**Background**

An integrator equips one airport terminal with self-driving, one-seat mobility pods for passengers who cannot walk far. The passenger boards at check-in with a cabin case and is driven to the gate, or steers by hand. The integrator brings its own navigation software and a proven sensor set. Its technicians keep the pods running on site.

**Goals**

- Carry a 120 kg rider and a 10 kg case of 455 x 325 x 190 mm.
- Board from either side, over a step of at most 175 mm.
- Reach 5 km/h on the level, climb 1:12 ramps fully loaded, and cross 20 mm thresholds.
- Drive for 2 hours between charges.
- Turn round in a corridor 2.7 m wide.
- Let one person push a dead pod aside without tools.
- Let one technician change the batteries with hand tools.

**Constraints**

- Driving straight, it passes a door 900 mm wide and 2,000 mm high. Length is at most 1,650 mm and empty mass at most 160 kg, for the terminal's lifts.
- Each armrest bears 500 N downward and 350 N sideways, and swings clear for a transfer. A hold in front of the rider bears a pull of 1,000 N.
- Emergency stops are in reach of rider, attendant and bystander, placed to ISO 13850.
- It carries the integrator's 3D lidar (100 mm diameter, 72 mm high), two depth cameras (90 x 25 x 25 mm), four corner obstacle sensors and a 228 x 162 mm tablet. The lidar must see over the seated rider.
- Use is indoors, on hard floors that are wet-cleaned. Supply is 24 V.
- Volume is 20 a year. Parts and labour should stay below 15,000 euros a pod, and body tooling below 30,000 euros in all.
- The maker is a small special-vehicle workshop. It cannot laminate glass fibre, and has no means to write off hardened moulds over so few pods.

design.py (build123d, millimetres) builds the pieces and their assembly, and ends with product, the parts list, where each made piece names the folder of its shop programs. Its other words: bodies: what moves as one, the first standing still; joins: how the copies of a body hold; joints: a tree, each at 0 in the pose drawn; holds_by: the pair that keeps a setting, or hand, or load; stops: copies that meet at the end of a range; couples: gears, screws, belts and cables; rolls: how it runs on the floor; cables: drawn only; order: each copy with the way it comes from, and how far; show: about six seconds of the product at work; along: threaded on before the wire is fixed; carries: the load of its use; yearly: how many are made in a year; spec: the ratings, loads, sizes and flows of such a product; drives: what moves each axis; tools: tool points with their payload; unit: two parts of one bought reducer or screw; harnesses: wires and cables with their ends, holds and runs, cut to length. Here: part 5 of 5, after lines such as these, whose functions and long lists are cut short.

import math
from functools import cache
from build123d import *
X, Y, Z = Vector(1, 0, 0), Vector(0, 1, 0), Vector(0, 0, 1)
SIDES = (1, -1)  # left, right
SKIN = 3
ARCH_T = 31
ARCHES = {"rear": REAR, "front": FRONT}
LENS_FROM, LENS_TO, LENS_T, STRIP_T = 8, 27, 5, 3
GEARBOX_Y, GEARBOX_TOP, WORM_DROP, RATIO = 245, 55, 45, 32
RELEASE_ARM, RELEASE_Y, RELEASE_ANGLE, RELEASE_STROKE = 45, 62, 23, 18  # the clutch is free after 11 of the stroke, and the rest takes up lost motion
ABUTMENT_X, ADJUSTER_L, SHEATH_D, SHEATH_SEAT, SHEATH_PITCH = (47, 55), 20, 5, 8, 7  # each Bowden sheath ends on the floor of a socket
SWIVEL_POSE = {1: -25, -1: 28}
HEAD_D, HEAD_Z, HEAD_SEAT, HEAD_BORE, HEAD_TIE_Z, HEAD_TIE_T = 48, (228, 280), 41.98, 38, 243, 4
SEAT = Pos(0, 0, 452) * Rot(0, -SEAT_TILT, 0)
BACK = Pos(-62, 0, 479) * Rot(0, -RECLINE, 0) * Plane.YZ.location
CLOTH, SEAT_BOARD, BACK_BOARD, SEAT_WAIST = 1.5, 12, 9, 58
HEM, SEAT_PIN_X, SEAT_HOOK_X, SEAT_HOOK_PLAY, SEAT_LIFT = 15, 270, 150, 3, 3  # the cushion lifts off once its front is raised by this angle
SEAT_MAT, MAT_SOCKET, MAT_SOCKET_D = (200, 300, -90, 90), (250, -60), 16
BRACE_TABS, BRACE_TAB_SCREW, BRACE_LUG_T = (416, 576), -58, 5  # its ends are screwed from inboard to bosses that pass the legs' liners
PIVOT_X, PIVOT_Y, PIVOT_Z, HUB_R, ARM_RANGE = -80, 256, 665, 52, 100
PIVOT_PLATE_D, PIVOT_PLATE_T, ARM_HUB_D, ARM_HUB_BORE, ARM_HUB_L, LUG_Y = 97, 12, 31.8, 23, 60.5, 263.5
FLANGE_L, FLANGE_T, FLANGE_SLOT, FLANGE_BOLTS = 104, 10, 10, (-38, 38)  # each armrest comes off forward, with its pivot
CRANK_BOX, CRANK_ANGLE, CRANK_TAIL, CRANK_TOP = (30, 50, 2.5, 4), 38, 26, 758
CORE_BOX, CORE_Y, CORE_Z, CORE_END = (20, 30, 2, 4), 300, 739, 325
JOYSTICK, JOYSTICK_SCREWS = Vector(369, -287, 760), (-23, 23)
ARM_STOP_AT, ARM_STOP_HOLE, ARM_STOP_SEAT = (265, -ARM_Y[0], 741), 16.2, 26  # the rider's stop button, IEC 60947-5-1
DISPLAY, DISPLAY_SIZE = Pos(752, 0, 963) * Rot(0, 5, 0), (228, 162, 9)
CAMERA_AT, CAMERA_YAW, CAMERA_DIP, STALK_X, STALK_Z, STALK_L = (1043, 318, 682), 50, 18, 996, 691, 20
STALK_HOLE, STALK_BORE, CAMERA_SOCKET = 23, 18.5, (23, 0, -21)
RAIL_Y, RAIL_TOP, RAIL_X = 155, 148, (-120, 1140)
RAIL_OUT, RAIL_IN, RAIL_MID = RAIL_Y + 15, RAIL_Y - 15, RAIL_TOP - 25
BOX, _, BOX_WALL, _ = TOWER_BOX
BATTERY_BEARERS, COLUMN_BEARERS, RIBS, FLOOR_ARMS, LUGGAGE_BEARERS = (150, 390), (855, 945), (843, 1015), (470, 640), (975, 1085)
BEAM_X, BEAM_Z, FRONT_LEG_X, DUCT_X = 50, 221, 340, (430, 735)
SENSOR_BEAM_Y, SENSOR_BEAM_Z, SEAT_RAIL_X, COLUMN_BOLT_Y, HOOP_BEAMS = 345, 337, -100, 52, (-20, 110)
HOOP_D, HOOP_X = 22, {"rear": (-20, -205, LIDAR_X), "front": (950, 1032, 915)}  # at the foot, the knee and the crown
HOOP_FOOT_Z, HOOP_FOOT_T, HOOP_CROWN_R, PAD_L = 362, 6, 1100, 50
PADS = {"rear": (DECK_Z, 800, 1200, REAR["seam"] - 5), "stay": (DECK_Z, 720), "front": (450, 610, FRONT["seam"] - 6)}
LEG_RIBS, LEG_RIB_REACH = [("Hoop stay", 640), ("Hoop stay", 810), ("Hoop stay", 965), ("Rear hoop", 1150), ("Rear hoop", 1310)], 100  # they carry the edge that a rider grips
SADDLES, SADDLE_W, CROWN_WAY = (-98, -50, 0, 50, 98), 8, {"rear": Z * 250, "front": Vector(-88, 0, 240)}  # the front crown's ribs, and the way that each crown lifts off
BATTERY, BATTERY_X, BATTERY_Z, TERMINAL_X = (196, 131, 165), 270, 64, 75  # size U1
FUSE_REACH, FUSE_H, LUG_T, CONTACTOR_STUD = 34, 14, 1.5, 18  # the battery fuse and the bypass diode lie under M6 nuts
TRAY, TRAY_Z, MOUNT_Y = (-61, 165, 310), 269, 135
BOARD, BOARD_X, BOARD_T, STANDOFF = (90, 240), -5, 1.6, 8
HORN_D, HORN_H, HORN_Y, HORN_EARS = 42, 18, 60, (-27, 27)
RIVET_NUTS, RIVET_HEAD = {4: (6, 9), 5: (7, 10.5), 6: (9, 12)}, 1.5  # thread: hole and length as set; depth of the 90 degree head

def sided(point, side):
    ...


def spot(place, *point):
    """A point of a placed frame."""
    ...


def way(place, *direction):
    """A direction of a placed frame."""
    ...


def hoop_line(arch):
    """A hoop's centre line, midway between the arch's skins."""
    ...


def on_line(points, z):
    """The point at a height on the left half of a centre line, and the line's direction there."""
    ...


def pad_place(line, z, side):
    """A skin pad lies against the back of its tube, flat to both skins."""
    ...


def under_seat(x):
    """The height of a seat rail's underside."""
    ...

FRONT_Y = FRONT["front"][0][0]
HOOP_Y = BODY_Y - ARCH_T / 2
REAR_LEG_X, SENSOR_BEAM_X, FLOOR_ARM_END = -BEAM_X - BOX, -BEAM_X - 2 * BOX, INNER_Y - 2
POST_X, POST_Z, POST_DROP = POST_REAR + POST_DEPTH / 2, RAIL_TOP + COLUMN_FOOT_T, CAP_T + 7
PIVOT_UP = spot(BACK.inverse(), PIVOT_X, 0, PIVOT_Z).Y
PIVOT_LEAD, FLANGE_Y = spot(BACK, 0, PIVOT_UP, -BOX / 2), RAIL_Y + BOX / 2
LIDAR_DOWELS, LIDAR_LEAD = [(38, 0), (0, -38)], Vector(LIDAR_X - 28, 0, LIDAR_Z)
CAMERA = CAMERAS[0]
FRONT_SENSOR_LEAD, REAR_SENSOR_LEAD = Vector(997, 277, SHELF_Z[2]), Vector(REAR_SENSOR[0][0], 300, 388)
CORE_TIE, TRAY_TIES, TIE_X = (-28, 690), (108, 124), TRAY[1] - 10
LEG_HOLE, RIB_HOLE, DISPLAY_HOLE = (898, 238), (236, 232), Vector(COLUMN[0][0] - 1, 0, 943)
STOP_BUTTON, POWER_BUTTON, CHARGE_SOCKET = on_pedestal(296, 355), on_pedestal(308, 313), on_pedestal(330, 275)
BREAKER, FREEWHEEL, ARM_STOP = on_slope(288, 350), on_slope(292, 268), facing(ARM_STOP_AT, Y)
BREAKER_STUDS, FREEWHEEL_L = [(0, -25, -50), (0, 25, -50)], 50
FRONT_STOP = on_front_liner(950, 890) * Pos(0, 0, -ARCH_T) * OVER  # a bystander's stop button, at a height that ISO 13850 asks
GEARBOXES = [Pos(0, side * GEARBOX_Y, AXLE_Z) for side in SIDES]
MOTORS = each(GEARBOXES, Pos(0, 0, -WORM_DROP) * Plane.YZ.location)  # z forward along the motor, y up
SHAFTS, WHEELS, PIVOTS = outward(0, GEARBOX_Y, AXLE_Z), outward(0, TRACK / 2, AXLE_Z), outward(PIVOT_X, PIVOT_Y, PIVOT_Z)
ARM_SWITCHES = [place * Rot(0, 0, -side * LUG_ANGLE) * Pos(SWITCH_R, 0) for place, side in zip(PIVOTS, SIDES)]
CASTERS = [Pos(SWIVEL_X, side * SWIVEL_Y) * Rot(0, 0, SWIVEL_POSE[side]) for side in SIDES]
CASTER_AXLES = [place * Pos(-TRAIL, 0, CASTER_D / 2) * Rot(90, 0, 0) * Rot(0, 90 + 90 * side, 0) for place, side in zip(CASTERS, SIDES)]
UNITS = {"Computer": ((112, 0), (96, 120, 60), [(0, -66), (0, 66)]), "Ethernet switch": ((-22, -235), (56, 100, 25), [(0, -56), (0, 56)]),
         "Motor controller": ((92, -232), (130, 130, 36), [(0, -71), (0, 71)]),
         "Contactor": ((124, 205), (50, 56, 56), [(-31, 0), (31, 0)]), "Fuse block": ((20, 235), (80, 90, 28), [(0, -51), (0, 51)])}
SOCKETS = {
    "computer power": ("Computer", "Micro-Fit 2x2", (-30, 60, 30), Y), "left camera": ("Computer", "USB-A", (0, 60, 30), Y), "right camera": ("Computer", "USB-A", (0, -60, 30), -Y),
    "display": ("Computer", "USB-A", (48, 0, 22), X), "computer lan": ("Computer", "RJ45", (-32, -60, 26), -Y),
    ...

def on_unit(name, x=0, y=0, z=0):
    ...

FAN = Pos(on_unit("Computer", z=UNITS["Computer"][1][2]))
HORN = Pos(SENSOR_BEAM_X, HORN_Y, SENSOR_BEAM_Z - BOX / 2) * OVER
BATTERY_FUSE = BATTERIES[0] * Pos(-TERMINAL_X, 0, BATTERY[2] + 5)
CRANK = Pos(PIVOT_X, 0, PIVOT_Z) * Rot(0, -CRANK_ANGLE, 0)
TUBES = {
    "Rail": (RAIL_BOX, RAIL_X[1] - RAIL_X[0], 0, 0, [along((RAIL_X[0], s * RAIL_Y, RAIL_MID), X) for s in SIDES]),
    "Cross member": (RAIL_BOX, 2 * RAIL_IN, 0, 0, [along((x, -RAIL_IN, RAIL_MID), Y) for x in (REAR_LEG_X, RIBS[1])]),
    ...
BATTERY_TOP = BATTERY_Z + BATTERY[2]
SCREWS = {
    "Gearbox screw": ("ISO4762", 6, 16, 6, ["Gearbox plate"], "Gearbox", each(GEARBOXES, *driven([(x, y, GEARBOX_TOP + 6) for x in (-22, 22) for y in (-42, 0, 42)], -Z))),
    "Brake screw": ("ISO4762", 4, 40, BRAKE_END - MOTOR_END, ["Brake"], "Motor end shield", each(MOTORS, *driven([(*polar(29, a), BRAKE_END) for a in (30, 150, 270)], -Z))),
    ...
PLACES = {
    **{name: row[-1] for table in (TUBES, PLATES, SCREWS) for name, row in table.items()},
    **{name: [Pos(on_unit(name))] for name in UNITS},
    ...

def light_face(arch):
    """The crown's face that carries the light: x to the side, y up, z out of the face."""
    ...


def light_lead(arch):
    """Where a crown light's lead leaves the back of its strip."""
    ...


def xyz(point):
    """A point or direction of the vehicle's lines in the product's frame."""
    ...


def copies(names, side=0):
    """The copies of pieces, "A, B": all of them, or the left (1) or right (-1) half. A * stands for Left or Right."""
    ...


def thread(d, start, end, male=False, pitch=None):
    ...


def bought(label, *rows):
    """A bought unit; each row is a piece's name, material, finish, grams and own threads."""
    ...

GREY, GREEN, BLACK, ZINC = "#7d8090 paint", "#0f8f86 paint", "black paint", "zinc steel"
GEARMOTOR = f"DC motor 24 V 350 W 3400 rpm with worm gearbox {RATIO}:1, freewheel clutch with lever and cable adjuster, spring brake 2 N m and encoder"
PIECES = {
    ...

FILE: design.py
    **bought("self-adhesive EPDM foam strip 30 x 6, 70 long, under the strap", ("Strap pad", "foam", "black rubber", 1.8)),
    **bought("large washer ISO7093 M8, 24 x 2, zinc steel", ("Pivot washer", "steel", ZINC, 6.2)),
    **bought("brass standoff M3 x 8 with stud", ("Board standoff", "brass", "brass", 1.7, thread(3, Z * 0, Z * -6, True), thread(3, Z * STANDOFF, Z * 2))),
    **bought("tee nut M8 x 11, four prongs, steel", ("Seat tee nut", "steel", ZINC, 6.1, thread(8, Z * -9.4, Z * 1.3))),
    **bought("tee nut M6 x 9, four prongs, steel", ("Backrest tee nut", "steel", ZINC, 3.6, thread(6, Z * -7.7, Z * 1.3))),
    **bought("large washer ISO7093 M10, 30 x 2.5, zinc steel", ("Wheel washer", "steel", ZINC, 12)),
    **bought("large washer ISO7093 M6, 18 x 1.6, black steel", ("Nose washer", "steel", "blackened steel", 2.8)),
    **bought("diamond locating pin 6 x 12, hardened and ground steel, shank r6", ("Gearbox diamond pin", "steel", "steel", 2.1)),
    **bought("diamond locating pin 4 x 16, hardened and ground steel, shank r6", ("Lidar diamond pin", "steel", "steel", 1.4)),
    **bought("support ring 17 x 30 x 2, steel", ("Hub washer", "steel", "steel", 7.5)),
    **{name: {"bought": label} for name, label in (("Wheel nut", "ISO7040 M10"), ("Column nut", "ISO7040 M10"), ("Swivel nut", "ISO7040 M12"), ("Axle nut", "ISO7040 M8"),
                                                    ("Lidar dowel", "ISO2338 4x16"), ("Gearbox dowel", "ISO2338 6x12"), ("Hoop dowel", "ISO2338 6x12"),
                                                    ("Clinch nut", "CLINCH M4"), ("Side magnet", "MAGNET 20x5"), ("Tail magnet", "MAGNET 20x5"))},
}
for luggage in ("Suitcase", "Suitcase trim"):
    PIECES[luggage]["prop"] = True
for screw in ("Brace tab screw", "Fairing screw"):
    PIECES[screw]["finish"] = "blackened steel"


# Joins


def join(kind, firsts, seconds):
    """Each of the first copies with each of the second."""
    return [[a, b, kind] for a in copies(firsts) for b in copies(seconds)]


def join_sides(kind, firsts, seconds):
    """The same on the left and on the right."""
    return [[a, b, kind] for side in SIDES for a in copies(firsts, side) for b in copies(seconds, side)]


def set_in_tubes(nuts):
    """Each rivet nut with the tube in whose wall it sits."""
    return [[nut, tube, "crimp"] for nut, seat in zip(copies(nuts), PLACES[nuts]) for name, ((wide, high, *_), length, *_, places) in TUBES.items()
            for tube, (x, y, z) in zip(copies(name), (spot(place.inverse() * seat, 0, 0, -5) for place in places)) if 0 < x < length and abs(y) < wide / 2 and abs(z) < high / 2]


JOINS = [
    *join("weld", "Cross member, Battery bearer, Column bearer, Floor bearer", "Rail"), *([sleeve, bearer, "weld"] for sleeve, bearer in zip(copies("Bearer sleeve"), 2 * copies("Column bearer"))),
    *join_sides("weld", "Luggage bearer, Floor arm, Cable duct, Rear tower leg, Front tower leg, Beam post, Outrigger rib, Outrigger knee, Outrigger web", "Rail"),
    *join("weld", "Drive beam-1, Tail beam", "Rear tower leg"), *join("weld", "Drive beam-2", "Beam post"), *join("weld", "Gearbox plate", "Drive beam"),
    *join_sides("weld", "Rear tower leg, Front tower leg, Back post", "Seat rail"), *join("weld", "Hoop beam", "Seat rail, Hoop plate"), *join("weld", "Deck post", "Hoop beam-1"),
    *join("weld", "Back rail", "Back post"), *join_sides("weld", "Post sleeve", "Back post"), *join_sides("weld", "Pivot stub", "Pivot flange, Pivot plate"),
    *join_sides("weld", "Outrigger rib, Outrigger knee", "Outrigger web, Head web, Head tie, Caster plate"), *join_sides("weld", "Outrigger web, Head web, Head tube", "Caster plate"),
    *join_sides("weld", "Post gusset", "Back post, Seat rail"), *join_sides("weld", "Head web, Head tube", "Head tie"), *([cap, beam, "weld"] for cap, beam in zip(copies("Beam cap"), 2 * copies("Drive beam"))),
    *join("weld", "Rear hoop foot, Hoop stay, Lidar plate, Brace lug", "Rear hoop"), *join_sides("weld", "Hoop stay", "Rear hoop foot"),
    *([pad, "Rear hoop-1" if k < len(PADS["rear"]) else copies("Hoop stay", side)[0], "weld"] for side in SIDES for k, pad in enumerate(copies("Rear skin pad", side))),
    *([rib, "Rear hoop-1" if tube == "Rear hoop" else copies(tube, side)[0], "weld"] for side in SIDES for rib, (tube, _) in zip(copies("Leg rib", side), LEG_RIBS)), *join_sides("weld", "Brace boss", "Brace lug"),
    *join("weld", "Front hoop foot, Front skin pad, Hoop gusset, Stalk doubler", "Front hoop"), *join_sides("weld", "Hoop gusset", "Front hoop foot"), *join_sides("weld", "Camera stalk", "Stalk doubler"),
    *join("weld", "Column post", "Column foot"), *join("weld", "Handrail grip", "Handrail bar"),
    *join_sides("weld", "Armrest crank, Stop lug", "Armrest hub"), *join_sides("weld", "Armrest core, Crank cap", "Armrest crank"), *join_sides("weld", "Pivot axle, Stop pin", "Pivot plate"),
    *(pair for d in RIVET_NUTS for pair in set_in_tubes(f"M{d} rivet nut")),  # each is drawn up until it folds behind the wall
    *join("press", "Clinch nut", "Electronics tray"),  # the sheet flows into an undercut
    *join_sides("press", "Pivot bush", "Armrest hub"), *join("press", "Lidar dowel, Lidar diamond pin", "Lidar plate"),
    *join_sides("press", "Gearbox dowel, Gearbox diamond pin", "Gearbox plate"), *join_sides("press", "Hoop dowel", "Hoop plate"),
    *join_sides("press", "Caster stem", "Fork"), *join_sides("press", "Swivel bearing outer", "Head tube"), *join_sides("press", "Caster bearing outer", "Caster rim"),
    *join_sides("press", "Drive key", "Output shaft"), *([plug, tube, "press"] for plug, tube in zip(copies("Tube plug"), copies("Rear hoop, Hoop stay-1, Rear hoop, Hoop stay-2"))),
    *join("press", "Seat tee nut", "Seat board"), *join("press", "Backrest tee nut", "Back board"),  # they hold by four prongs
    *([cap, nut, "press"] for cap, nut in zip(copies("Terminal cap"), copies("Terminal nut"))),
    *join_sides("snap", "Wheel disc", "Rim"), *join_sides("glue", "* armrest shell", "Armrest core"), *join("clamp", "Display", "Display holder"),
    *join("clamp", "Clamp base-1, Clamp cap", "Handrail bar-1"), *join("clamp", "Clamp base-2, Display clamp cap", "Handrail bar-2"),
    *join_sides("glue", "* rear leg skin, * rear leg liner", "Rear skin pad"), *join_sides("glue", "* front leg skin, * front leg liner", "Front skin pad"),  # liners are on foam tape that is cut for service
    *([f"{arch} crown{part}-1", copies(f"{arch} skin pad", side)[len(PADS[arch.lower()]) - 1], "glue"] for arch in ("Rear", "Front") for part in ("", " liner") for side in SIDES),
    *join_sides("glue", "* leg edging", "* rear leg skin, * rear leg liner, Leg rib"), *join_sides("glue", "* rear leg skin", "Leg rib"), *join("glue", "Front crown", "Front hoop"),
    *join("glue", "Rear lens, Rear LED strip, Lidar plinth", "Rear crown"), *join("glue", "Front lens, Front LED strip", "Front crown"),
    *join_sides("glue", "Side LED strip", "Side light"),
    *join("glue", "Floor tub", "Floor plate"), *join("glue", "Ramp plate", "Nose"), *join("glue", "Tray pad", "Battery tray"), *join("glue", "Strap pad", "Battery strap"),
    *join_sides("glue", "Sill block, Magnet post", "* side panel"), *join_sides("glue", "Side magnet", "Magnet post"), *join_sides("magnet", "Side magnet", "Rear hoop foot"),
    *join("glue", "Cover foot, Cover stay", "Rear cover"), *join("glue", "Tail magnet", "Cover stay"), *join("magnet", "Tail magnet", "Tail beam"),
    *join("glue", "Deck seal, Cushion seal, Post seal", "Seat deck"), *join("glue", "Seat switch", "Seat board"),
    *join("glue", "Column former", "Column post"), *join("glue", "Column cap", "Column cover"),
    *join("glue", "* brace wing", "Brace"),
    *join_sides("glue", "Pivot collar", "Pivot plate"), *join_sides("glue", "Slot grommet", "Pivot flange"),
    *join("glue", "Seat foam", "Seat board, Seat cover"), *join("glue", "Backrest foam", "Back board, Backrest cover"), *join("sew", "* piping, * welt", "Backrest cover"), *join("sew", "* seat piping, * seat welt", "Seat cover"),
    *join("glue", "Seat cover", "Seat board"), *join("glue", "Backrest cover", "Back board"),  # the hems' staples aren't drawn
    *join("rests", "Seat board", "Seat rail"), *join("rests", "Suitcase trim", "Nose"),
]


# Order of assembly


def put(names, *moves, side=0):
    """A step; the moves lead from the pieces' place outward."""
    path = [xyz(sided(move, side or 1)) for move in moves]
    return [{"put": copies(names, side), **({"path": path} if path else {})}]


def one_by_one(names, *moves, side=0):
    return [step for name in names.split(", ") for step in put(name, *moves, side=side)]


def put_sides(names, *moves):
    """Piece after piece, on the left and mirrored on the right."""
    return [step for side in SIDES for step in one_by_one(names, *moves, side=side)]


def screw_in(name, *moves, travel=0, side=0):
    """Each copy goes in along its own axis; further moves are those on the left."""
    ways = {}
    for copy, place in zip(copies(name), PLACES[name]):
        path = [way(place, 0, 0, travel or SCREWS[name][2] + 5), *(sided(move, math.copysign(1, place.position.Y)) for move in moves)]
        if copy in copies(name, side):
            ways.setdefault(str([xyz(move) for move in path]), {"put": [], "path": [xyz(move) for move in path]})["put"].append(copy)
    return list(ways.values())


def group(name, steps, *moves, side=0, **more):
    """A sub-assembly is built aside, and then put in."""
    name = {0: "", 1: "left ", -1: "right "}[side] + name
    return [{"group": name, "steps": steps}, put("@" + name, *moves, side=side)[0] | more]


def caster_steps(side):
    axle = sided(way(CASTER_AXLES[side < 0], 0, 0, 1), side)
    rings = lambda use: zip(copies(f"{use} bearing outer", side), copies(f"{use} bearing inner", side), SIDES)
    wheel = [*put("Caster rim, Caster tyre", side=side), *put("Axle spacer", axle * 50, side=side),
             *(step for outer, inner, end in rings("Caster") for step in put(f"{outer}, {inner}", axle * -20 * end, side=side)),
             *(step for collar, end in zip(copies("Axle collar", side), SIDES) for step in put(collar, axle * -20 * end, side=side))]
    fork = [*put("Fork", side=side), *put("Caster stem", -Z * 230, side=side), *group("caster wheel", wheel, -Z * 160, side=side),
            *screw_in("Caster axle", side=side), *screw_in("Axle nut", travel=25, side=side)]
    lower, upper = (put(f"{outer}, {inner}", Z * -40 * end) for outer, inner, end in rings("Swivel"))
    return [*lower, *group("caster", [*fork, *put("Swivel collar", Z * 90, side=side)], -Z * 260, side=side), *put("Swivel spacer", Z * 70, side=side), *upper,
            *one_by_one("Swivel washer, Swivel nut", Z * 40, side=side)]


def armrest_steps(side):
    bushes = copies("Pivot bush", side)
    core = [*put("Armrest hub", side=side), *one_by_one("Armrest crank, Crank cap, Armrest core", Y * 30, side=side), *put("Stop lug", -Y * 30, side=side),
            *put(bushes[0], -Y * 25, side=side), *put(bushes[1], Y * 25, side=side)]
    lid = [*put("Right armrest top"), *put("Joystick", -Z * 90), *screw_in("Joystick screw"), *screw_in("Arm stop button", travel=30), *screw_in("Arm stop button nut", travel=-20)]
    top = put("Left armrest top", Z * 60) if side > 0 else group("joystick lid", lid, Z * 60)
    return group("armrest", [*put("* armrest shell", side=side), *group("armrest frame", core, Y * 7, way(CRANK, 260, 0, 0), side=side),
                             *top, *screw_in("Armrest screw", travel=60, side=side)], Y * 150, side=side)


def armrest_unit_steps(side):
    pivot = [*put("Pivot plate", side=side), *one_by_one("Pivot axle, Stop pin, Pivot stub, Pivot flange, Slot grommet", -Y * 80, side=side),
             *one_by_one("Pivot collar, Armrest switch, Pivot grommet", Y * 90, side=side), *screw_in("Switch screw", travel=80, side=side)]
    return group("armrest unit", [*pivot, *armrest_steps(side), *one_by_one("Pivot washer, Pivot screw", Y * 120, side=side)], X * 350, Z * 1200, side=side)


GEARMOTOR_PARTS = ", ".join(name for name, piece in PIECES.items() if piece.get("bought") == GEARMOTOR)
SEAT_UP, BACK_FORE = way(SEAT, 0, 0, 1), way(BACK, 0, 0, 1)
ORDER = [
    # Frame
    *put("Rail"), *one_by_one("Cross member, Battery bearer, Column bearer, Bearer sleeve, Luggage bearer, Cable duct, Floor arm, Floor bearer, Rear tower leg, Front tower leg, Beam post", Z * 80),
    *put("Drive beam, Tail beam", Z * 260), *put_sides("Gearbox plate", Y * 150), *put("Hoop beam", Z * 100), *one_by_one("Seat rail, Deck post, Back post", Z * 80), *put("Back rail", X * 100), *put("Post gusset", -X * 100),
    *put_sides("Hoop plate, Post sleeve, Outrigger rib, Outrigger knee, Outrigger web, Head tie, Head web, Beam cap", Y * 200), *one_by_one("Caster plate, Head tube", Z * 80),
    *put("Gearbox dowel, Gearbox diamond pin", Z * 30), *put_sides("Hoop dowel", Y * 30),
    *({**step, "put": [nut]} for d in RIVET_NUTS for step in screw_in(f"M{d} rivet nut", travel=20) for nut in step["put"]), *screw_in("Grommet", travel=30),
    # Running gear and electrics
    *(step for side in SIDES for step in caster_steps(side) + put(GEARMOTOR_PARTS, -Z * 200, side=side)), *screw_in("Gearbox screw"),
    *put("Battery tray", Z * 100, X * 300), *screw_in("Battery tray screw"), *put("Tray pad", Z * 400), *put_sides("Battery", Z * 500), *put("Battery fuse", Z * 30),
    *group("strap", [*put("Battery strap"), *put("Strap pad", -Z * 100)], Z * 110, Y * 400), *screw_in("Battery strap screw"),
    *put("Mount base, Mount rubber, Mount top", Z * 40),
    *group("electronics", [*put("Electronics tray"), *put("Clinch nut", -Z * 10), *put(", ".join(UNITS), Z * 40), *screw_in("Unit screw"), *put("Fan", Z * 40), *screw_in("Fan screw"),
                           *screw_in("Board standoff"), *put("Interface board", Z * 80), *screw_in("Board screw")], Z * 3.5, Y * 700),
    *screw_in("Mount screw"), *put("Bypass diode", Z * 30), *put("Horn", -Z * 30, -X * 100), *screw_in("Horn screw"),
    # Floor, column and nose
    *group("post", [*put("Column foot"), *put("Column post", Z * 30)], Z * 200), *screw_in("Column bolt"), *screw_in("Column nut", travel=30),
    *put("Luggage plate, Ramp plate", Z * 150), *put("Nose", Z * 1000), *put("Nose washer", Z * 20), *screw_in("Nose screw"), *put("Floor plate", Z * 150), *screw_in("Floor screw"),
    *group("tub", [*put("Floor tub"), *(step for use in ("Stop", "Power") for part, travel in (("", 30), (" nut", -20), (" contacts", -20)) for step in screw_in(f"{use} button{part}", travel=travel)),
                   *screw_in("Charging socket", travel=30), *screw_in("Charging socket nut", travel=-30), *screw_in("Breaker", travel=-40), *screw_in("Breaker nut", travel=40),
                   *put("Freewheel guide, Freewheel handle", way(FREEWHEEL, 0, 0, 60)), *screw_in("Freewheel nut", travel=-60)], Z * 120, X * 80, Z * 900),
    # The power leads lie on their studs by now; the batteries are connected last
    *screw_in("Terminal nut", travel=20), *screw_in("Terminal cap", travel=20), *put("Battery nut", Z * 400),
    # Hoops
    *group("rear hoop", [*put("Rear hoop"), *put("Hoop stay", X * 60), *put_sides("Rear hoop foot", -Y * 40), *put_sides("Rear skin pad", Y * 40 - X * 10), *put("Brace lug", -X * 40),
                         *put_sides("Brace boss", -Y * 30), *put("Leg rib", X * 40), *put("Lidar plate", Z * 40), *put("Lidar dowel, Lidar diamond pin", Z * 30),
                         *screw_in("Tube plug", travel=-30), *put("Lidar base, Lidar window, Lidar cap", Z * 30), *screw_in("Lidar screw")], -X * 500),
    *screw_in("Rear hoop screw"),
    *(step for side in SIDES for step in group("rear corner", [*put("* rear corner", side=side), *put("* rear sensor", -X * 120, side=side), *screw_in("Rear sensor screw", side=side)], -X * 60, side=side)),
    *screw_in("Corner screw", Y * 150, travel=45),
    *group("front hoop", [*put("Front hoop"), *put("Front hoop foot", -Z * 30), *put("Hoop gusset", X * 40), *one_by_one("Front skin pad, Stalk doubler", -X * 40),
                          *put_sides("Camera stalk", Y * 30)], Z * 800), *screw_in("Front hoop screw", Z * 60, Y * 200),
    *put("Rear crown liner", -Z * 60, X * 200), *put("Front crown liner", -Z * 6, X * 200), *put_sides("* leg edging", -Y * 2, X * 200),
    *put_sides("* rear leg liner", -Y * 7, -X * 500), *put_sides("* front leg liner", -Y * 40 - Z * 8, X * 300),
    *put_sides("* rear leg skin", Y * 200),
    # Drive wheels
    *put_sides("Wheel guard", Y * 100), *screw_in("Guard screw"),
    *put_sides("Hub washer", Y * 80), *put("Drive key", X * 30), *put_sides("Wheel hub, Wheel washer, Wheel nut", Y * 80),
    *(step for side in SIDES for step in put("Rim, Tyre", Y * 100, side=side)), *screw_in("Rim screw"), *put_sides("Wheel disc", Y * 40),
    # Armrests and seat
    *(step for side in SIDES for step in armrest_unit_steps(side)), *screw_in("Flange screw"),
    *group("deck", [*put("Seat deck"), *put("Cushion seal, Post seal", SEAT_UP * 60), *put_sides("Deck seal", Y * 20)], way(SEAT, 560, 0, 0), Y * 700), *screw_in("Deck screw"),
    *group("cushion", [*put("Seat board"), *put("Seat tee nut, Seat switch", SEAT_UP * 20), *one_by_one("Seat foam, Seat cover, * seat piping, * seat welt", SEAT_UP * 150), *one_by_one("Left seat pan, Right seat pan", SEAT_UP * -40),
                       *screw_in("Seat pan screw"), *put("Seat hook", SEAT_UP * -40), *screw_in("Seat screw"), *screw_in("Seat pin")], way(SEAT, 45, 0, 0), SEAT_UP * 100, X * 250, Z * 400,
           turn={"at": xyz(spot(SEAT, 60, 0, 0)), "axis": xyz(-Y), "angle": SEAT_LIFT}),
    *group("backrest", [*put("Back board"), *put("Backrest tee nut", BACK_FORE * 20), *one_by_one("Backrest foam, Backrest cover, * piping, * welt", BACK_FORE * 150)], BACK_FORE * 500),
    *screw_in("Backrest screw"), *one_by_one("Shell spacer, Backrest shell, Brace spacer, Brace", BACK_FORE * -200), *screw_in("Brace screw"), *screw_in("Brace tab screw"),
    *one_by_one("Brace fairing, * brace wing", BACK_FORE * -150), *screw_in("Fairing screw"),
    # Column and handrail
    *put("Column panel", -X * 100), *put("Clamp base, Display grommet", -X * 60), *screw_in("Clamp screw", travel=70),
    *group("handrail", [*put("Handrail bar"), *put("Handrail grip", -X * 30)], -X * 150),
    *put("Clamp cap, Display clamp cap", -X * 60), *screw_in("Clamp cap screw", travel=50), *group("display", [*put("Display holder"), *put("Display", Y * 160)], -X * 150),
    *put("Column former", X * 100), *group("column cover", [*put("Column cover"), *put("Column cap", Z * 30)], X * 250), *screw_in("Column cover screw"),
    # Skins
    *put("Left front leg skin", Y * 60, Z * 20, Y * 150),
    *group("front leg", [*put("Right front leg skin"), *screw_in("Front stop button", travel=30), *screw_in("Front stop button nut", travel=-40)], Y * 60, Z * 20, Y * 150, side=-1),
    *put_sides("Side light", Y * 150), *put("Side LED strip", Z * 30),
    *(step for side in SIDES for step in group("camera", [*put("* camera pod", side=side), *put("Camera, Camera glass", way(CAMERA, 0, 0, 40), side=side), *screw_in("Camera screw", side=side)], Y * 30, side=side)),
    *(step for arch in ARCHES for step in group(f"{arch} crown", [*put(f"{arch.title()} crown"), *one_by_one(f"{arch.title()} LED strip, {arch.title()} lens", light_face(arch).z_dir * 30)], CROWN_WAY[arch])),
    *screw_in("Pod screw"), *put("Lidar plinth", Z * 100),
    *(step for side in SIDES for step in group("shelf", [*put("* shelf", side=side), *put("* front sensor", Z * 30, side=side), *screw_in("Front sensor screw", side=side)], Z * 30, Y * 150, side=side)),
    *screw_in("Shelf screw"), *put("Luggage band", X * 150), *screw_in("Band screw", Z * 150, X * 300, travel=40),
    *(step for side in SIDES for step in group("side", [*put("* side panel", side=side), *one_by_one("Sill block, Magnet post, Side magnet", -Y * 60, side=side)], Y * 100, side=side)), *screw_in("Sill screw"),
    *group("tail", [*put("Rear cover"), *one_by_one("Cover foot, Cover stay, Tail magnet", X * 60)], -X * 150), *screw_in("Cover screw"),
    *put("Belly pan", -Z * 120), *screw_in("Belly pan screw"), *put("Suitcase, Suitcase trim", Z * 230, X * 300),
]


# Electrics
# Rails: two 12 V 35 Ah batteries in series give 24 V through a 60 A fuse on the plus pole and a 50 A breaker, whose toggle stands outside; all leads that these guard are AWG6.
#   The contactor feeds the motor controller (2 x 18 A, limited to 2 x 36 A for 10 s). It closes once the controller has charged its own bus from its fused logic supply and reported so by CAN;
#   no thin wire is tied to that bus. A diode across the contactor's studs takes braking current back while it is open. A flange nut clamps the lugs of each stud.
#   The fuse block (7.5 A each) feeds the interface board through the power button, and takes the charger.
#   The board gives 24 V 1.7 A to the computer, 24 V 2 A fused to the switch, fan, controller's logic, lights, horn and stop circuit,
#   24 V 3 A fused through the stop relays to the contactor and brakes, 12 V 1.5 A fused to the sensors (0.7 A), 5 V 0.75 A fused to the logic, encoders, joystick and armrest switches, and 3.3 V from that.
# Motors: the controller's two bridges, by the motor leads. Brakes and encoders: J6 and J7, by the drive looms. Contactor: J5. Fan: J15.
# Stop buttons: the pedestal's (J4), the rider's (J9) and the front arch's (J11) lie in series in both channels. Channel A switches plus and B minus, so a short between them blows the fuse.
#   Each channel drops one self-holding relay with force-guided contacts, which opens the contactor and lets the brakes fall in. The processor reads each relay.
#   A third relay restarts them once the stop is acknowledged on the display, and only if both have dropped.
# CAN, 250 kbit/s in twisted pairs: one line from the left front sensor through the board to the right one, ended with 120 ohm in each; the other units hang on stubs under 0.4 m.
# Obstacle sensors and lights: J10 to J14. Joystick: J9. Armrest switches: J9 and J17. Charger and freewheel block driving: J16.
# The horn (J18) sounds before each start and while reversing. A change at the seat switch (J19) stops the pod, and a ride needs the seat taken and both armrests down.
# Lidar: PoE from the switch. Cameras and display: USB from the computer.

SENSOR_BUS = ["+12V", "GND", "CANH", "CANL"]
HEADERS = {  # the board's connectors: place, nets and JST housing; two share a housing only if their pins are alike
    "J1": (0, 92, ["+24V", "GND"], "VH 2"),
    "J2": (33, 92, ["+24V", "GND", "CANH", "CANL"], "VH 4"),
    "J3": (-20, -105, ["AUX", "GND"], "XH 2"),
    "J4": (33, 66, ["AUX", "LINK_A", "GND", "LINK_B"], "XH 5"),
    "J5": (20, 110, ["SAFE", "CONTACTOR"], "VH 3"),
    "J6": (33, 45, ["SAFE", "BRAKE_L", "+5V", "GND", "A_L", "B_L"], "XH 6"),
    "J7": (33, -46, ["SAFE", "BRAKE_R", "+5V", "GND", "A_R", "B_R"], "XH 7"),
    "J8": (15, -105, ["AUX", "GND", "CANH", "CANL", "ENABLE", "GND"], "PH 6"),
    "J9": (-33, -48, ["+5V", "GND", "STICK_X", "STICK_Y", "+5V", "GND", "ARM_R", "LINK_A", "LOOP_A", "LINK_B", "LOOP_B"], "XH 11"),
    "J10": (33, 20, [*SENSOR_BUS, "AUX", "LIGHT_F", "AUX", "LIGHT_F"], "XH 8"),
    "J11": (33, -19, [*SENSOR_BUS, "AUX", "LIGHT_F", "LOOP_A", "STOP_A", "LOOP_B", "STOP_B"], "XH 10"),
    "J12": (-33, 80, SENSOR_BUS, "XH 4"),
    "J13": (-33, -80, SENSOR_BUS, "XH 4"),
    "J14": (-33, -20, ["AUX", "LIGHT_R"], "PH 2"),
    "J15": (33, -66, ["AUX", "GND"], "XH 2"),
    "J16": (-20, 110, ["CHARGING", "FREEWHEEL", "GND"], "XH 3"),
    "J17": (-33, 48, ["+5V", "GND", "ARM_L"], "PH 3"),
    "J18": (-33, 63, ["AUX", "HORN"], "PH 5"),
    "J19": (33, -84, ["SEATED", "GND", "VACANT", "GND"], "PH 4"),
}
LABELLED, TRAY_COPY = "numbered label and lead length", "Electronics tray-1"
COLOURS = {"+24V": "red", "AUX": "red", "SAFE": "orange", "+12V": "brown", "+5V": "pink", "GND": "black", "CANH": "yellow", "CANL": "green"}


def end(on, by, at, out, **more):
    return {"on": on, "by": by, "at": xyz(at), "out": xyz(Vector(out).normalized()), **{key: xyz(value) if key == "row" else value for key, value in more.items()}}


def socket(name, lift=0, out=None, **more):
    """A ring terminal is lifted by what lies under it on the stud."""
    unit, kind, at, usual = SOCKETS[name]
    return end(f"{unit}-1", kind, on_unit(unit, *at) + Z * lift, out or usual, row=Z if kind.startswith("ring") else Z.cross(usual), **more)


def header(ref, **more):
    return {"board": "Interface board-1", "ref": ref, **({"keyed": "same pins either way"} if sum(row[3] == HEADERS[ref][3] for row in HEADERS.values()) > 1 else {}), **more}


def terminal(side, fore, out):
    """A battery's stud; its rubber boot isn't drawn"""
    return end(copies("Battery", side)[0], "ring M6", (BATTERY_X + fore * TERMINAL_X, side * BATTERY[1] / 2, BATTERY_TOP + 5), out, row=Z)


def breaker_end(k):
    return end("Breaker-1", "ring M6", spot(BREAKER, *BREAKER_STUDS[k]), -Y, row=way(BREAKER, 0, 0, -1))


def arm_switch_end(side):
    place = ARM_SWITCHES[side < 0]
    return end(copies("Armrest switch", side)[0], "lead", spot(place, -4, 2.5 * side, 2), way(place, -1, side, 0), row=way(place, 1, side, 0).normalized())


def button_end(use, place):
    return end(f"{use} button contacts-1", "screw", spot(place, 0, 0, -44), way(place, 0, 0, -1), row=X, pitch=7)


def tie(on, at, along):
    return {"tie": on, "at": xyz(at), "along": xyz(Vector(along).normalized())}


def tape(on, at, along):
    """On a flat face this is a stick-on tie mount"""
    return {"by": "tape", "on": on, "at": xyz(at), "along": xyz(Vector(along).normalized())}


def branch(at, along):
    return {"at": xyz(at), "along": xyz(Vector(along).normalized())}


def board_wires(ref, to, size, amps, first=1, count=12, start="board"):
    """Wires from a run of a connector's pins to the pins of another end; only the supply wires carry the current."""
    nets = list(enumerate(HEADERS[ref][2], 1))[first - 1:first - 1 + count]
    return [[net, f"{start}.{pin}", f"{to}.{pin - first + 1}", f"{size} {COLOURS.get(net, ('white', 'blue', 'violet')[pin % 3])}", amps if pin < first + 2 else 0.05] for pin, net in nets]


def bus_cable(ref, to, amps=0.05, first=3, count=2, mm2=0.22):
    """A cable of twisted pairs; as a rule it is the CAN pair alone."""
    cores = [[net, a.split(".")[1], b.split(".")[1], colour.strip(), load] for net, a, b, colour, load in board_wires(ref, to, "", amps)[first - 1:first - 1 + count]]
    return {"kind": f"{count // 2}x2x{mm2} twisted pair cable", "from": "board", "to": to, "cores": cores}


def harness(name, after, ends, holds, runs, wires=(), cables=(), side=1, sleeved=()):
    """The runs' points are those on the left; sleeved runs lie in braid."""
    via = lambda run: [xyz(sided(item, side)) if isinstance(item, (tuple, Vector)) else item for item in run]
    return {"name": name, "after": after, "ends": ends, "holds": holds, "wires": list(wires), "cables": list(cables),
            "runs": [*({"via": via(run), "cover": "braid"} for run in sleeved), *map(via, runs)]}


def lead(name, after, run, wires=(), cables=(), side=1):
    """A harness without branches: its run starts and stops with an end, and lists its holds in turn."""
    first = "board" if "board" in run[0] else "a"
    keys = {k: f"hold {n + 1}" for n, k in enumerate(k for k, item in enumerate(run[:-1]) if k and isinstance(item, dict))}
    via = [first, *(keys.get(k, item) for k, item in enumerate(run[:-1]) if k), "b"]
    long = len(wires) > 2 and bool(keys)
    return harness(name, after, {first: run[0], "b": run[-1]}, {key: run[k] for k, key in keys.items()}, [via] * (not long), wires, cables, side, [via] * long)


def power_lead(name, wire, amps, *run, after="Bypass diode-1"):
    return lead(name, after, run, [[name, "a.1", "b.1", f"{wire} silicone", amps]])


def board_lead(name, size, amps, *run, after="Board screw-1"):
    return lead(name, after, run, board_wires(run[0]["ref"], "b", size, amps))


def usb(start, stop, amps):
    return [{"kind": "USB cable", "d": 3.5, "from": start, "to": stop, "amps": amps}]


def motor_lead(hand, side, *way):
    gland = end(copies("Motor end shield", side)[0], "lead", spot(MOTORS[side < 0], 0, 45, 206), Z, row=Y, pitch=5)
    return lead(f"{hand.title()} motor", "Mount screw-1", [gland, *way, socket(f"{hand} motor", pitch=10)],
                [[f"{hand} motor {pole}", f"a.{pin}", f"b.{pin}", f"AWG12 {colour} silicone", 18] for pin, pole, colour in ((1, "+", "red"), (2, "-", "black"))])


def drive_loom(hand, side, ref):
    motor, own = MOTORS[side < 0], lambda name: copies(name, side)[0]
    return harness(f"{hand.title()} drive", "Mount screw-1",
                   {"board": header(ref), "brake": end(own("Brake"), "lead", spot(motor, 0, 35, 241), Z, row=Y), "encoder": end(own("Encoder"), "lead", spot(motor, 0, 17, 258), Z, row=Y)},
                   {"tray": tie(TRAY_COPY, (TIE_X, side * TRAY_TIES[1], TRAY_Z + 3), X), "fork": branch((248, side * GEARBOX_Y, 200), -Z)},
                   [["fork", 55, "brake"], ["fork", 75, "encoder"]],
                   board_wires(ref, "brake", "AWG22", 0.7, 1, 2) + board_wires(ref, "encoder", "AWG26", 0.05, 3), side=side,
                   sleeved=[["board", 245, (34, 60, 335), (60, 118, 325), (110, 128, 280), "tray", 200, (225, 175, 268), "fork"]])


def in_pad(arch, k):
    """The middle of a left skin pad, through which cables climb the leg."""
    return spot(pad_place(arch, PADS[arch][k], 1), PAD_L / 2, 0, 0)


def hoop_tape(arch, k, side):
    """Cables are taped to the hoop, just above a skin pad."""
    place = pad_place(arch, PADS[arch][k], 1)
    point, run = on_line(hoop_line(arch), PADS[arch][k] + PAD_L)
    return tape(f"{arch.title()} hoop-1", sided(point + way(place, 0, -1, 0) * (HOOP_D / 2 + 3), side), sided(run, side))


def nose_loom(hand, side, ref):
    own, at, camera = lambda name: copies(name, side)[0], lambda *point: sided(point, side), PLACES["Camera"][side < 0]
    ends = {"board": header(ref, fitted_in_place=True), "computer": socket(f"{hand} camera", keyed=LABELLED),
            "camera": end(own("Camera"), "USB-C", spot(camera, *CAMERA_SOCKET), way(camera, 0, 0, -1), row=way(camera, 1, 0, 0)),
            "sensor": end(own("* front sensor"), "JST PH 4", sided(FRONT_SENSOR_LEAD, side), -Z, row=Y),
            "side": end(own("Side LED strip"), "JST ZH 2", spot(PLACES["Side LED strip"][side < 0], -STRIP_T / 2, 0, 0), -X, row=Y)}
    holds = {"seat": tape(own("Seat rail"), at(200, RAIL_Y - 4, under_seat(200) - 4), X), "tray": tie(TRAY_COPY, at(TIE_X, TRAY_TIES[0], TRAY_Z + 2), X),
             "leg": tie(own("Front tower leg"), at(FRONT_LEG_X, RAIL_OUT + 2, 205), -Z),
             **{name: tie(own("Rail"), at(x, RAIL_OUT + 7, 111), X) for name, x in (("duct in", DUCT_X[0] - 14), ("duct out", DUCT_X[1] + 45))},
             "rib": branch(at(RIBS[0], *RIB_HOLE), X), "plate": tape(own("Caster plate"), at(922, 270, HEAD_Z[1] - 9), X)}
    trunk = [["board", 315, (40, 40, 360), (110, 125, 385), "seat", 310, (300, 178, 360), "leg"],
             ["leg", 140, "duct in", 364, *((x, 181, 111) for x in (DUCT_X[0] + 40, DUCT_X[1])), "duct out", 200, (806, 215, 150), (812, 234, 205), "rib"]]
    runs = [["computer", 70, (120, 106, 290), "tray", 255, (240, 128, 285), (310, 176, 262), "leg"],
            ["hoop", 265, in_pad("front", 1), (994, 230, 668), (STALK_X, FRONT_Y, STALK_Z), "camera"],
            ["rib", 100, "plate"], ["plate", 175, (985, 272, 232), (997, 277, 275), "sensor"], ["plate", 160, (985, 282, 236), (992, 282, 277), (992, 294, 288), "side"]]
    holds["hoop"] = hoop_tape("front", 0, side)
    (runs if side > 0 else trunk).append(["rib", 320, (*LEG_HOLE, HEAD_Z[1]), (935, 237, 400), in_pad("front", 0), "hoop"])
    wires = board_wires(ref, "sensor", "AWG24", 0.2, 1, 2) + board_wires(ref, "side", "AWG26", 0.05, 5, 2)
    if side > 0:
        ends["light"] = end("Front LED strip-1", "JST ZH 2", light_lead("front"), -light_face("front").z_dir, row=Y)
        holds["liner"] = tape(own("* front leg liner"), (1055, FRONT_Y - ARCH_T + SKIN + 2, 620), Z)
        runs.append(["plate", 490, (998, 268, 255), (994, 272, 280), (988, 258, 291), (988, 247, 297), (998, 246, 350), (1018, 230, 450), "liner", 460, (1060, 228, 730), (985, 186, 960), (965, 182, 1000), "light"])
        wires += board_wires(ref, "light", "AWG26", 0.2, 7, 2)
    else:
        ends["stop"] = end("Front stop button-1", "solder", spot(FRONT_STOP, 0, -8, -14), way(FRONT_STOP, 0, -1, 0), row=X, pitch=2)
        holds["liner"] = tape(own("* front leg liner"), spot(FRONT_STOP, 30, -100, SKIN + 2 - ARCH_T), way(FRONT_STOP, -1, 3, 0))
        trunk.append(["hoop", 310, in_pad("front", 1), (1000, 230, 700), "liner", 105, "stop"])
        wires += board_wires(ref, "stop", "AWG26", 0.05, 7, 4)
    return harness(f"{hand.title()} nose", "Right front leg liner-1", ends, holds, runs, wires, [*usb("computer", "camera", 0.4), bus_cable(ref, "sensor")], side, trunk)


def tail_loom(hand, side, ref):
    run = [header(ref), 220, (-60, 85, 340), (-100, 130, 362), tie("Tail beam-1", (SENSOR_BEAM_X, side * 215, SENSOR_BEAM_Z + 15), Y * side), 125, (-80, 285, 375),
           end(f"{hand.title()} rear sensor-1", "JST PH 4", sided(REAR_SENSOR_LEAD, side), X, row=Y)]
    return lead(f"{hand.title()} rear sensor", "Corner screw-4", run, board_wires(ref, "b", "AWG24", 0.2, 1, 2), [bus_cable(ref, "b")], side)


def arch_loom():
    """The lidar's cable and the rear light's wires, down the right leg."""
    ends = {"board": header("J14"), "switch": socket("switch lidar", keyed="either port serves"), "lidar": end("Lidar base-1", "RJ45", LIDAR_LEAD, -Z, row=X, exit=xyz(-Y)),
            "light": end("Rear LED strip-1", "JST ZH 2", light_lead("rear"), -light_face("rear").z_dir, row=Y)}
    holds = {"top": tape("Rear skin pad-10", sided(in_pad("rear", 3) + X * 7, -1), way(pad_place("rear", PADS["rear"][3], -1), 1, 0, 0)),
             "lug": tape("Brace lug-2", spot(BACK, BRACE_LUG_T / 2 + 3.5 - HOOP_Y, 495, -28), way(BACK, 0, 1, 0)),
             **{f"hoop {k + 1}": hoop_tape("rear", k, -1) for k in (0, 2)}, "beam": tie("Hoop beam-1", (-18, -240, 396), Y)}
    runs = [["lidar", 275, (-174, 130, 1630), (-174, 185, 1590), "top"], ["light", 135, (-205, 190, 1585), "top"],
            ["top", 305, "hoop 3", 320, in_pad("rear", 2), (-225, 361, 1065), "lug", 455, (-175, 362, 865), in_pad("rear", 1), "hoop 1", 260, in_pad("rear", 0), (-72, 355, 425), (-45, 300, 396), "beam"],
            ["beam", 225, (-22, 150, 380), (-24, 128, 320), "switch"], ["beam", 305, (-26, 150, 384), (-30, 60, 372), "board"]]
    return harness("Rear arch", "Right rear leg liner-1", ends, holds, runs, board_wires("J14", "light", "AWG26", 0.2), [{"kind": "Cat6", "d": 4.5, "from": "lidar", "to": "switch", "amps": 0.2}], -1)


def armrest_plug(side, ref, way_up, mate, **more):
    """Half of the plug pair behind the backrest, at which an armrest parts from the vehicle."""
    return end(copies("Back post", side)[0], f"Micro-Fit 2x{math.ceil(len(HEADERS[ref][2]) / 2)}", spot(BACK, side * (FLANGE_Y + 6), 100, -BOX + 8), way(BACK, 0, way_up, 0),
               row=BACK_FORE, mates=mate, **more)

def armrest_loom(hand, side, ref):
    """The wires pass the pivot plate and the stub, and leave by the flange's slot. Those of the joystick and the stop button wind round the hub."""
    (x, _, z), own, slot = PIVOT_LEAD, lambda name: copies(name, side)[0], FLANGE_Y + FLANGE_T / 2
    ends = {"plug": armrest_plug(side, ref, 1, f"{hand.title()} armrest lead.b", fitted_in_place=True), "switch": arm_switch_end(side)}
    holds = {"plate": {"by": own("Pivot grommet"), **branch((x, side * (PIVOT_Y - PIVOT_PLATE_T / 2), z), Y * -side)},
             "flat": tape(own("Pivot plate"), (-102, side * (PIVOT_Y + 1.5), 642), -X)}
    runs = [["switch", 30, (-86, 258, 644), "flat", 45, (-118, 266, 645), "plate"]]
    long = [["plate", 185, spot(BACK, slot + 14, PIVOT_UP, -14), spot(BACK, slot, PIVOT_UP, -19), spot(BACK, slot, PIVOT_UP, -30), spot(BACK, slot, PIVOT_UP - 20, -42), "plug"]]
    wires = board_wires(ref, "switch", "AWG26 flex", 0.05, 1 if side > 0 else 5, 3, "plug")
    if side < 0:  # these wires are tied in as the armrest is built, and threaded on as it is hung
        ends |= {"stick": end("Joystick-1", "JST GH 4", JOYSTICK + (-13, 0, -22), -X, row=Y), "stop": end("Arm stop button-1", "solder", Vector(ARM_STOP_AT) + (-8, -14, 0), -X, row=Z, pitch=2)}
        holds |= {"fork": branch((190, -269, 732), -X), "core": tie(own("Armrest crank"), (CORE_TIE[0], CRANK_BOX[0] / 2 + 3 - CORE_Y, CORE_TIE[1]), (-3, 0, -2))}
        runs += [["stick", 175, (322, 270, 730), (265, 270, 724), "fork"], ["stop", 70, "fork"], ["core", 155, (-62, 281, 642), (-92, 280, 632), (-113, 274, 650), "plate"]]
        long.append(["fork", 235, (100, 270, 730), "core"])
        wires += board_wires(ref, "stick", "AWG26 flex", 0.05, 1, 4, "plug") + board_wires(ref, "stop", "AWG26 flex", 0.05, 8, 4, "plug")
    return harness(f"{hand.title()} armrest", own("Armrest switch"), ends, holds, runs, wires, side=side, sleeved=long)


def armrest_lead(hand, side, ref):
    own = lambda name: copies(name, side)[0]
    run = [header(ref, fitted_in_place=True), 175, (-40, 58, 345), (-65, 110, 355), tie(own("Rear tower leg"), (REAR_LEG_X, side * (RAIL_Y - 16), 385), Z), 130, (-106, 148, 425), (-104, RAIL_Y, 452),
           tape(own("Back post"), spot(BACK, side * RAIL_Y, 20, -BOX - 3), way(BACK, 0, 1, 0)), 85, spot(BACK, FLANGE_Y, 55, -BOX - 10), armrest_plug(side, ref, -1, f"{hand.title()} armrest.plug")]
    return lead(f"{hand.title()} armrest lead", "Deck screw-1", run, board_wires(ref, "b", "AWG26 flex", 0.05), side=side)


HARNESSES = [
    power_lead("Series link", "AWG6 blue", 41, terminal(1, 1, -Y), 115, terminal(-1, 1, Y), after=copies("Terminal cap")[-1]),
    power_lead("Battery plus", "AWG6 red", 41, end("Battery fuse-1", "ring M6", spot(BATTERY_FUSE, 0, FUSE_REACH, FUSE_H), Y, row=Z), 190, (198, 160, 250), breaker_end(0), after="@tub"),
    power_lead("Breaker to contactor", "AWG6 red", 41, breaker_end(1), 87, socket("contactor in", LUG_T), after="@tub"),
    power_lead("Contactor to controller", "AWG6 red", 36, socket("contactor out", LUG_T), 160, (140, 130, 360), tie("Hoop beam-2", (129, 60, 421), -Y), 93, tie("Hoop beam-2", (129, -30, 421), -Y),
               93, tie("Hoop beam-2", (129, -120, 421), -Y), 240, (175, -190, 380), (205, -200, 315), socket("controller plus")),
    power_lead("Battery minus", "AWG6 black", 41, terminal(-1, -1, -Y), 175, (205, -150, 242), (203, -180, 278), socket("controller minus")),
    power_lead("Fuse block plus", "AWG6 red", 8, socket("contactor in", 2 * LUG_T, -X), 66, socket("fuse plus"), after="@tub"),
    power_lead("Fuse block minus", "AWG6 black", 8, socket("controller return"), 190, (110, -125, 340), tie("Hoop beam-2", (95, -60, 420), Y), 125, tie("Hoop beam-2", (95, 60, 420), Y),
               205, (55, 135, 350), socket("fuse minus")),
    motor_lead("left", 1, 215, (195, 225, 235), tie(TRAY_COPY, (TIE_X, 116, TRAY_Z - 9), -Y), 120, tape(TRAY_COPY, (TIE_X, 0, TRAY_Z - 8), -Y), 105,
               tie(TRAY_COPY, (TIE_X, -100, TRAY_Z - 9), -Y), 230, (180, -200, 240), (215, -226, 262)),
    motor_lead("right", -1, 170, (212, -268, 255)),
    harness("Board supply", "@tub", {"board": header("J1"), "fuse": socket("fuse board", keyed=LABELLED), "button": button_end("Power", POWER_BUTTON)},
            {"fork": branch((35, 135, 365), (2, 1, 1)), "beam": tie("Hoop beam-2", (112, 215, 404.5), Y)},
            [["board", 110, (-3, 98, 335), "fork"], ["fuse", 120, (-5, 145, 305), "fork"], ["fork", 130, "beam", 320, (165, 235, 392), (255, 135, 335), (292, 135, 315), "button"]],
            [["FUSED", "fuse.1", "button.1", "AWG16 red", 5], ["+24V", "button.2", "board.1", "AWG16 orange", 5], ["GND", "fuse.2", "board.2", "AWG16 black", 5]]),
    lead("Computer", "Board screw-1", [header("J2"), 130, (48, 100, 335), (78, 100, 315), socket("computer power")], board_wires("J2", "b", "AWG18", 1.7, 1, 2), [bus_cable("J2", "b", mm2=0.34)]),
    board_lead("Switch supply", "AWG22", 0.7, header("J3"), 130, (-38, -120, 325), (-42, -145, 295), socket("switch power")),
    board_lead("Contactor coil", "AWG22", 0.2, header("J5"), 155, (25, 140, 335), (60, 180, 325), socket("contactor coil")),
    lead("Controller bus", "Board screw-1", [header("J8"), 145, (30, -108, 330), (68, -125, 305), socket("controller can")], cables=[bus_cable("J8", "b", 0.2, 1, 6)]),
    board_lead("Fan", "AWG24", 0.1, header("J15"), 125, (48, -55, 345), end("Fan-1", "lead", spot(FAN, -30, -16, 6), -X, row=Y)),
    board_lead("Horn", "AWG24", 0.1, header("J18"), 60, end("Horn-1", "lead", spot(HORN, HORN_D / 2, 0, 6), X, row=Y), after="Horn screw-1"),
    board_lead("Seat switch", "AWG24", 0.05, header("J19"), 180, (50, -100, 370), tie("Hoop beam-2", (112, -90, 405), Y), 240, (195, -65, 380),
               end("Seat switch-1", "Micro-Fit 2x2", spot(SEAT, *MAT_SOCKET, 0), -SEAT_UP, row=Y), after="@tub"),
    lead("Patch cable", "Board screw-1", [socket("computer lan"), 130, socket("switch lan", keyed="either port serves")], cables=[{"kind": "Cat6", "d": 4.5, "from": "a", "to": "b"}]),
    board_lead("Stop button", "AWG22", 0.05, header("J4"), 165, (20, 60, 370), tie("Hoop beam-1", (-3, 110, 414), Y), 400, (50, 160, 395), (200, 120, 385), (280, 125, 358),
               button_end("Stop", STOP_BUTTON), after="@tub"),
    harness("Charger", "@tub", {"board": header("J16"), "fuse": socket("fuse charger", keyed=LABELLED),
                                "socket": end("Charging socket-1", "solder", spot(CHARGE_SOCKET, 0, 0, -22), way(CHARGE_SOCKET, 0, 0, -1), row=Z, pitch=5),
                                "freewheel": end("Freewheel guide-1", "JST PH 2", spot(FREEWHEEL, -8, 0, -40), -Y, row=way(FREEWHEEL, 0, 0, 1))},
            {"rear": tie("Hoop beam-1", (-17, 255, 398), Y), "front": tie("Hoop beam-2", (112, 275, 404.5), -Y)},
            [["fuse", 195, (-62, 225, 320), (-40, 205, 380), "rear"], ["board", 230, (-22, 150, 385), "rear"], ["rear", 190, (48, 315, 398), "front", 305, (230, 195, 340), (300, 188, 285), "socket"],
             ["front", 270, (170, 240, 385), (240, 245, 310), "freewheel"]],
            [["CHARGE", "fuse.1", "socket.1", "AWG16 red", 5], ["GND", "fuse.2", "socket.2", "AWG16 black", 5], ["CHARGING", "board.1", "socket.3", "AWG22 blue", 0.05],
             *board_wires("J16", "freewheel", "AWG24", 0.05, 2)]),
    lead("Display", "Floor screw-1", [socket("display", keyed=LABELLED), 380, (340, 0, 265), (410, 0, 195), (430, 0, 135), tape("Floor bearer-1", (FLOOR_ARMS[0], 0, RAIL_TOP - BOX - 2), X), 172,
                                      tape("Floor bearer-2", (FLOOR_ARMS[1], 0, RAIL_TOP - BOX - 2), X), 220, tape("Column bearer-1", (COLUMN_BEARERS[0], 0, RAIL_MID - 27), X), 1035,
                                      (POST_X, 0, RAIL_TOP), (POST_X + 8, 0, 900), DISPLAY_HOLE, (820, 45, 940), end("Display-1", "USB-C", spot(DISPLAY, DISPLAY_SIZE[2], 60, -22), way(DISPLAY, 1, 0, 0), row=Y)],
         cables=usb("a", "b", 1)),
    *(loom for hand, side, drive, nose, tail, arm in (("left", 1, "J6", "J10", "J12", "J17"), ("right", -1, "J7", "J11", "J13", "J9")) for loom in (
        drive_loom(hand, side, drive), nose_loom(hand, side, nose), tail_loom(hand, side, tail), armrest_loom(hand, side, arm), armrest_lead(hand, side, arm))),
    arch_loom(),
]


# Moving bodies and their joints

HANDS = dict(zip(("left", "right"), SIDES))
MOVING = {
    "wheel": "Output shaft, Worm wheel, Output bearing inner, Drive key, Hub washer, Wheel hub, Rim, Tyre, Rim screw, Wheel washer, Wheel nut, Wheel disc",
    "rotor": "Motor rotor, Worm, Rotor bearing inner, Brake disc, Encoder wheel",
    "swivel": "Fork, Caster stem, Swivel bearing inner, Swivel collar, Swivel spacer, Swivel washer, Swivel nut, Caster axle, Axle nut, Axle collar, Axle spacer, Caster bearing inner",
    "caster": "Caster rim, Caster tyre, Caster bearing outer",
    "release": "Clutch lever",
    "armrest": "Armrest crank, Crank cap, Armrest core, Armrest hub, Stop lug, Pivot bush, * armrest shell, * armrest top, Armrest screw",
}
BODIES = {"chassis": [], "freewheel": copies("Freewheel handle"), **{f"{hand} {body}": copies(names, side) for hand, side in HANDS.items() for body, names in MOVING.items()}}
BODIES["right armrest"] += copies("Joystick, Joystick screw, Arm stop button, Arm stop button nut")


def hinge(name, place, axis, on="chassis", **more):
    return {"name": name, "type": "hinge", "on": on, "moves": name, "at": xyz(place.position), "axis": xyz(axis), **more}


def release_cable(hand, side):
    """A Bowden cable from the freewheel handle, under the electronics tray, to a clutch lever: its sheath and its wire."""
    inward, aside = way(FREEWHEEL, 0, 0, -1), side * SHEATH_PITCH / 2
    bends = [((140, 222, 208), (-1, -1, -0.1))] if side > 0 else [((156, 195, 228), (-0.15, -1, -0.05)), ((148, -110, 212), (-0.1, -1, -0.05))]
    way_points = [*((spot(FREEWHEEL, aside, 0, depth - FREEWHEEL_L), inward) for depth in (SHEATH_SEAT, 0)), *bends,
                  *((spot(PLACES["Cable adjuster"][side < 0], 0, 0, ADJUSTER_L - depth), -X) for depth in (0, SHEATH_SEAT))]
    sheath = [["chassis", xyz(at), xyz(Vector(run).normalized())] for at, run in way_points]
    nipple, eye = spot(FREEWHEEL, aside, 0, -20 - RELEASE_STROKE), spot(PLACES["Clutch lever"][side < 0], RELEASE_ARM, 0, -RELEASE_Y)
    return [{"d": SHEATH_D, "finish": "black plastic", "through": sheath},
            {"d": 1.5, "finish": "stainless steel", "through": [["freewheel", xyz(nipple), xyz(inward)], *sheath, [f"{hand} release", xyz(eye), xyz(-X)]]}]


product = {
    "name": "Autonomous mobility pod",
    "yearly": 20,
    "pieces": PIECES,
    "bodies": BODIES,
    "joins": JOINS,
    "joints": [{"name": "freewheel", "type": "slide", "on": "chassis", "moves": "freewheel", "at": xyz(FREEWHEEL.position), "axis": xyz(way(FREEWHEEL, 0, 0, 1)),
                "range": [0, RELEASE_STROKE], "holds_by": copies("Freewheel handle, Freewheel guide")}] + [joint for k, hand in enumerate(HANDS) for joint in (
        hinge(f"{hand} wheel", WHEELS[k], Y), hinge(f"{hand} rotor", MOTORS[k], X), hinge(f"{hand} swivel", PLACES["Head tube"][k], Z),
        hinge(f"{hand} caster", CASTER_AXLES[k], way(CASTERS[k], 0, 1, 0), f"{hand} swivel"),
        hinge(f"{hand} release", GEARBOXES[k] * Pos(0, -SIDES[k] * 50), Y, range=[0, RELEASE_ANGLE]),
        hinge(f"{hand} armrest", PIVOTS[k], -Y, range=[0, ARM_RANGE], holds_by="hand"))],  # its weight keeps it on either stop
    "stops": [{"joint": f"{hand} armrest", "at": at, "between": [*copies("Stop lug", side), pin]} for hand, side in HANDS.items() for at, pin in zip((0, ARM_RANGE), copies("Stop pin", side))],
    "couples": [{"follows": f"{hand} rotor", "drive": f"{hand} wheel", "ratio": RATIO, "between": copies("Worm, Worm wheel", side), "unit": True} for hand, side in HANDS.items()]
    + [{"follows": f"{hand} release", "drive": "freewheel", "ratio": RELEASE_ANGLE / RELEASE_STROKE, "cable": True} for hand in HANDS],
    "cables": [cable for hand, side in HANDS.items() for cable in release_cable(hand, side)],
    "drives": [{"joint": f"{hand} wheel", "by": copies("Motor stator, Motor rotor", side), "rated": 25, "peak": 50, "speed": 630, "brake": True} for hand, side in HANDS.items()],
    "rolls": {"along": xyz(X), "wheels": [[f"{hand} {joint}", *copies(tyre, side)] for joint, tyre in (("wheel", "Tyre"), ("caster", "Caster tyre")) for hand, side in HANDS.items()]},
    "tools": [{"on": "Seat board-1", "at": xyz(spot(SEAT, 230, 0, SEAT_BOARD)), "payload_kg": 120}],
    "carries": [{"on": ["Seat board-1"], "newtons": 1200}, {"on": ["Floor plate-1"], "newtons": 1200}, {"on": ["Armrest core-1"], "newtons": 500}, {"on": ["Luggage plate-1"], "newtons": 100},
                {"on": ["Armrest core-2"], "newtons": 350, "way": xyz(-Y)}, {"on": ["Front hoop-1"], "newtons": 500, "way": xyz(-X)}],
    "order": ORDER,
    "harnesses": HARNESSES,
    "show": [{"move": {"right armrest": 90, "left armrest": 90}, "seconds": 1}, {"move": {"right armrest": 0, "left armrest": 0}, "seconds": 1}, {"light": True, "seconds": 0.5},
             {"move": {"roll": 100, **{f"{hand} swivel": -SWIVEL_POSE[side] for hand, side in HANDS.items()}}, "seconds": 1}, {"move": {"roll": 900}, "seconds": 2.5}],
    "spec": {"grams": 127000, "volts": 24, "watts": 990},
}
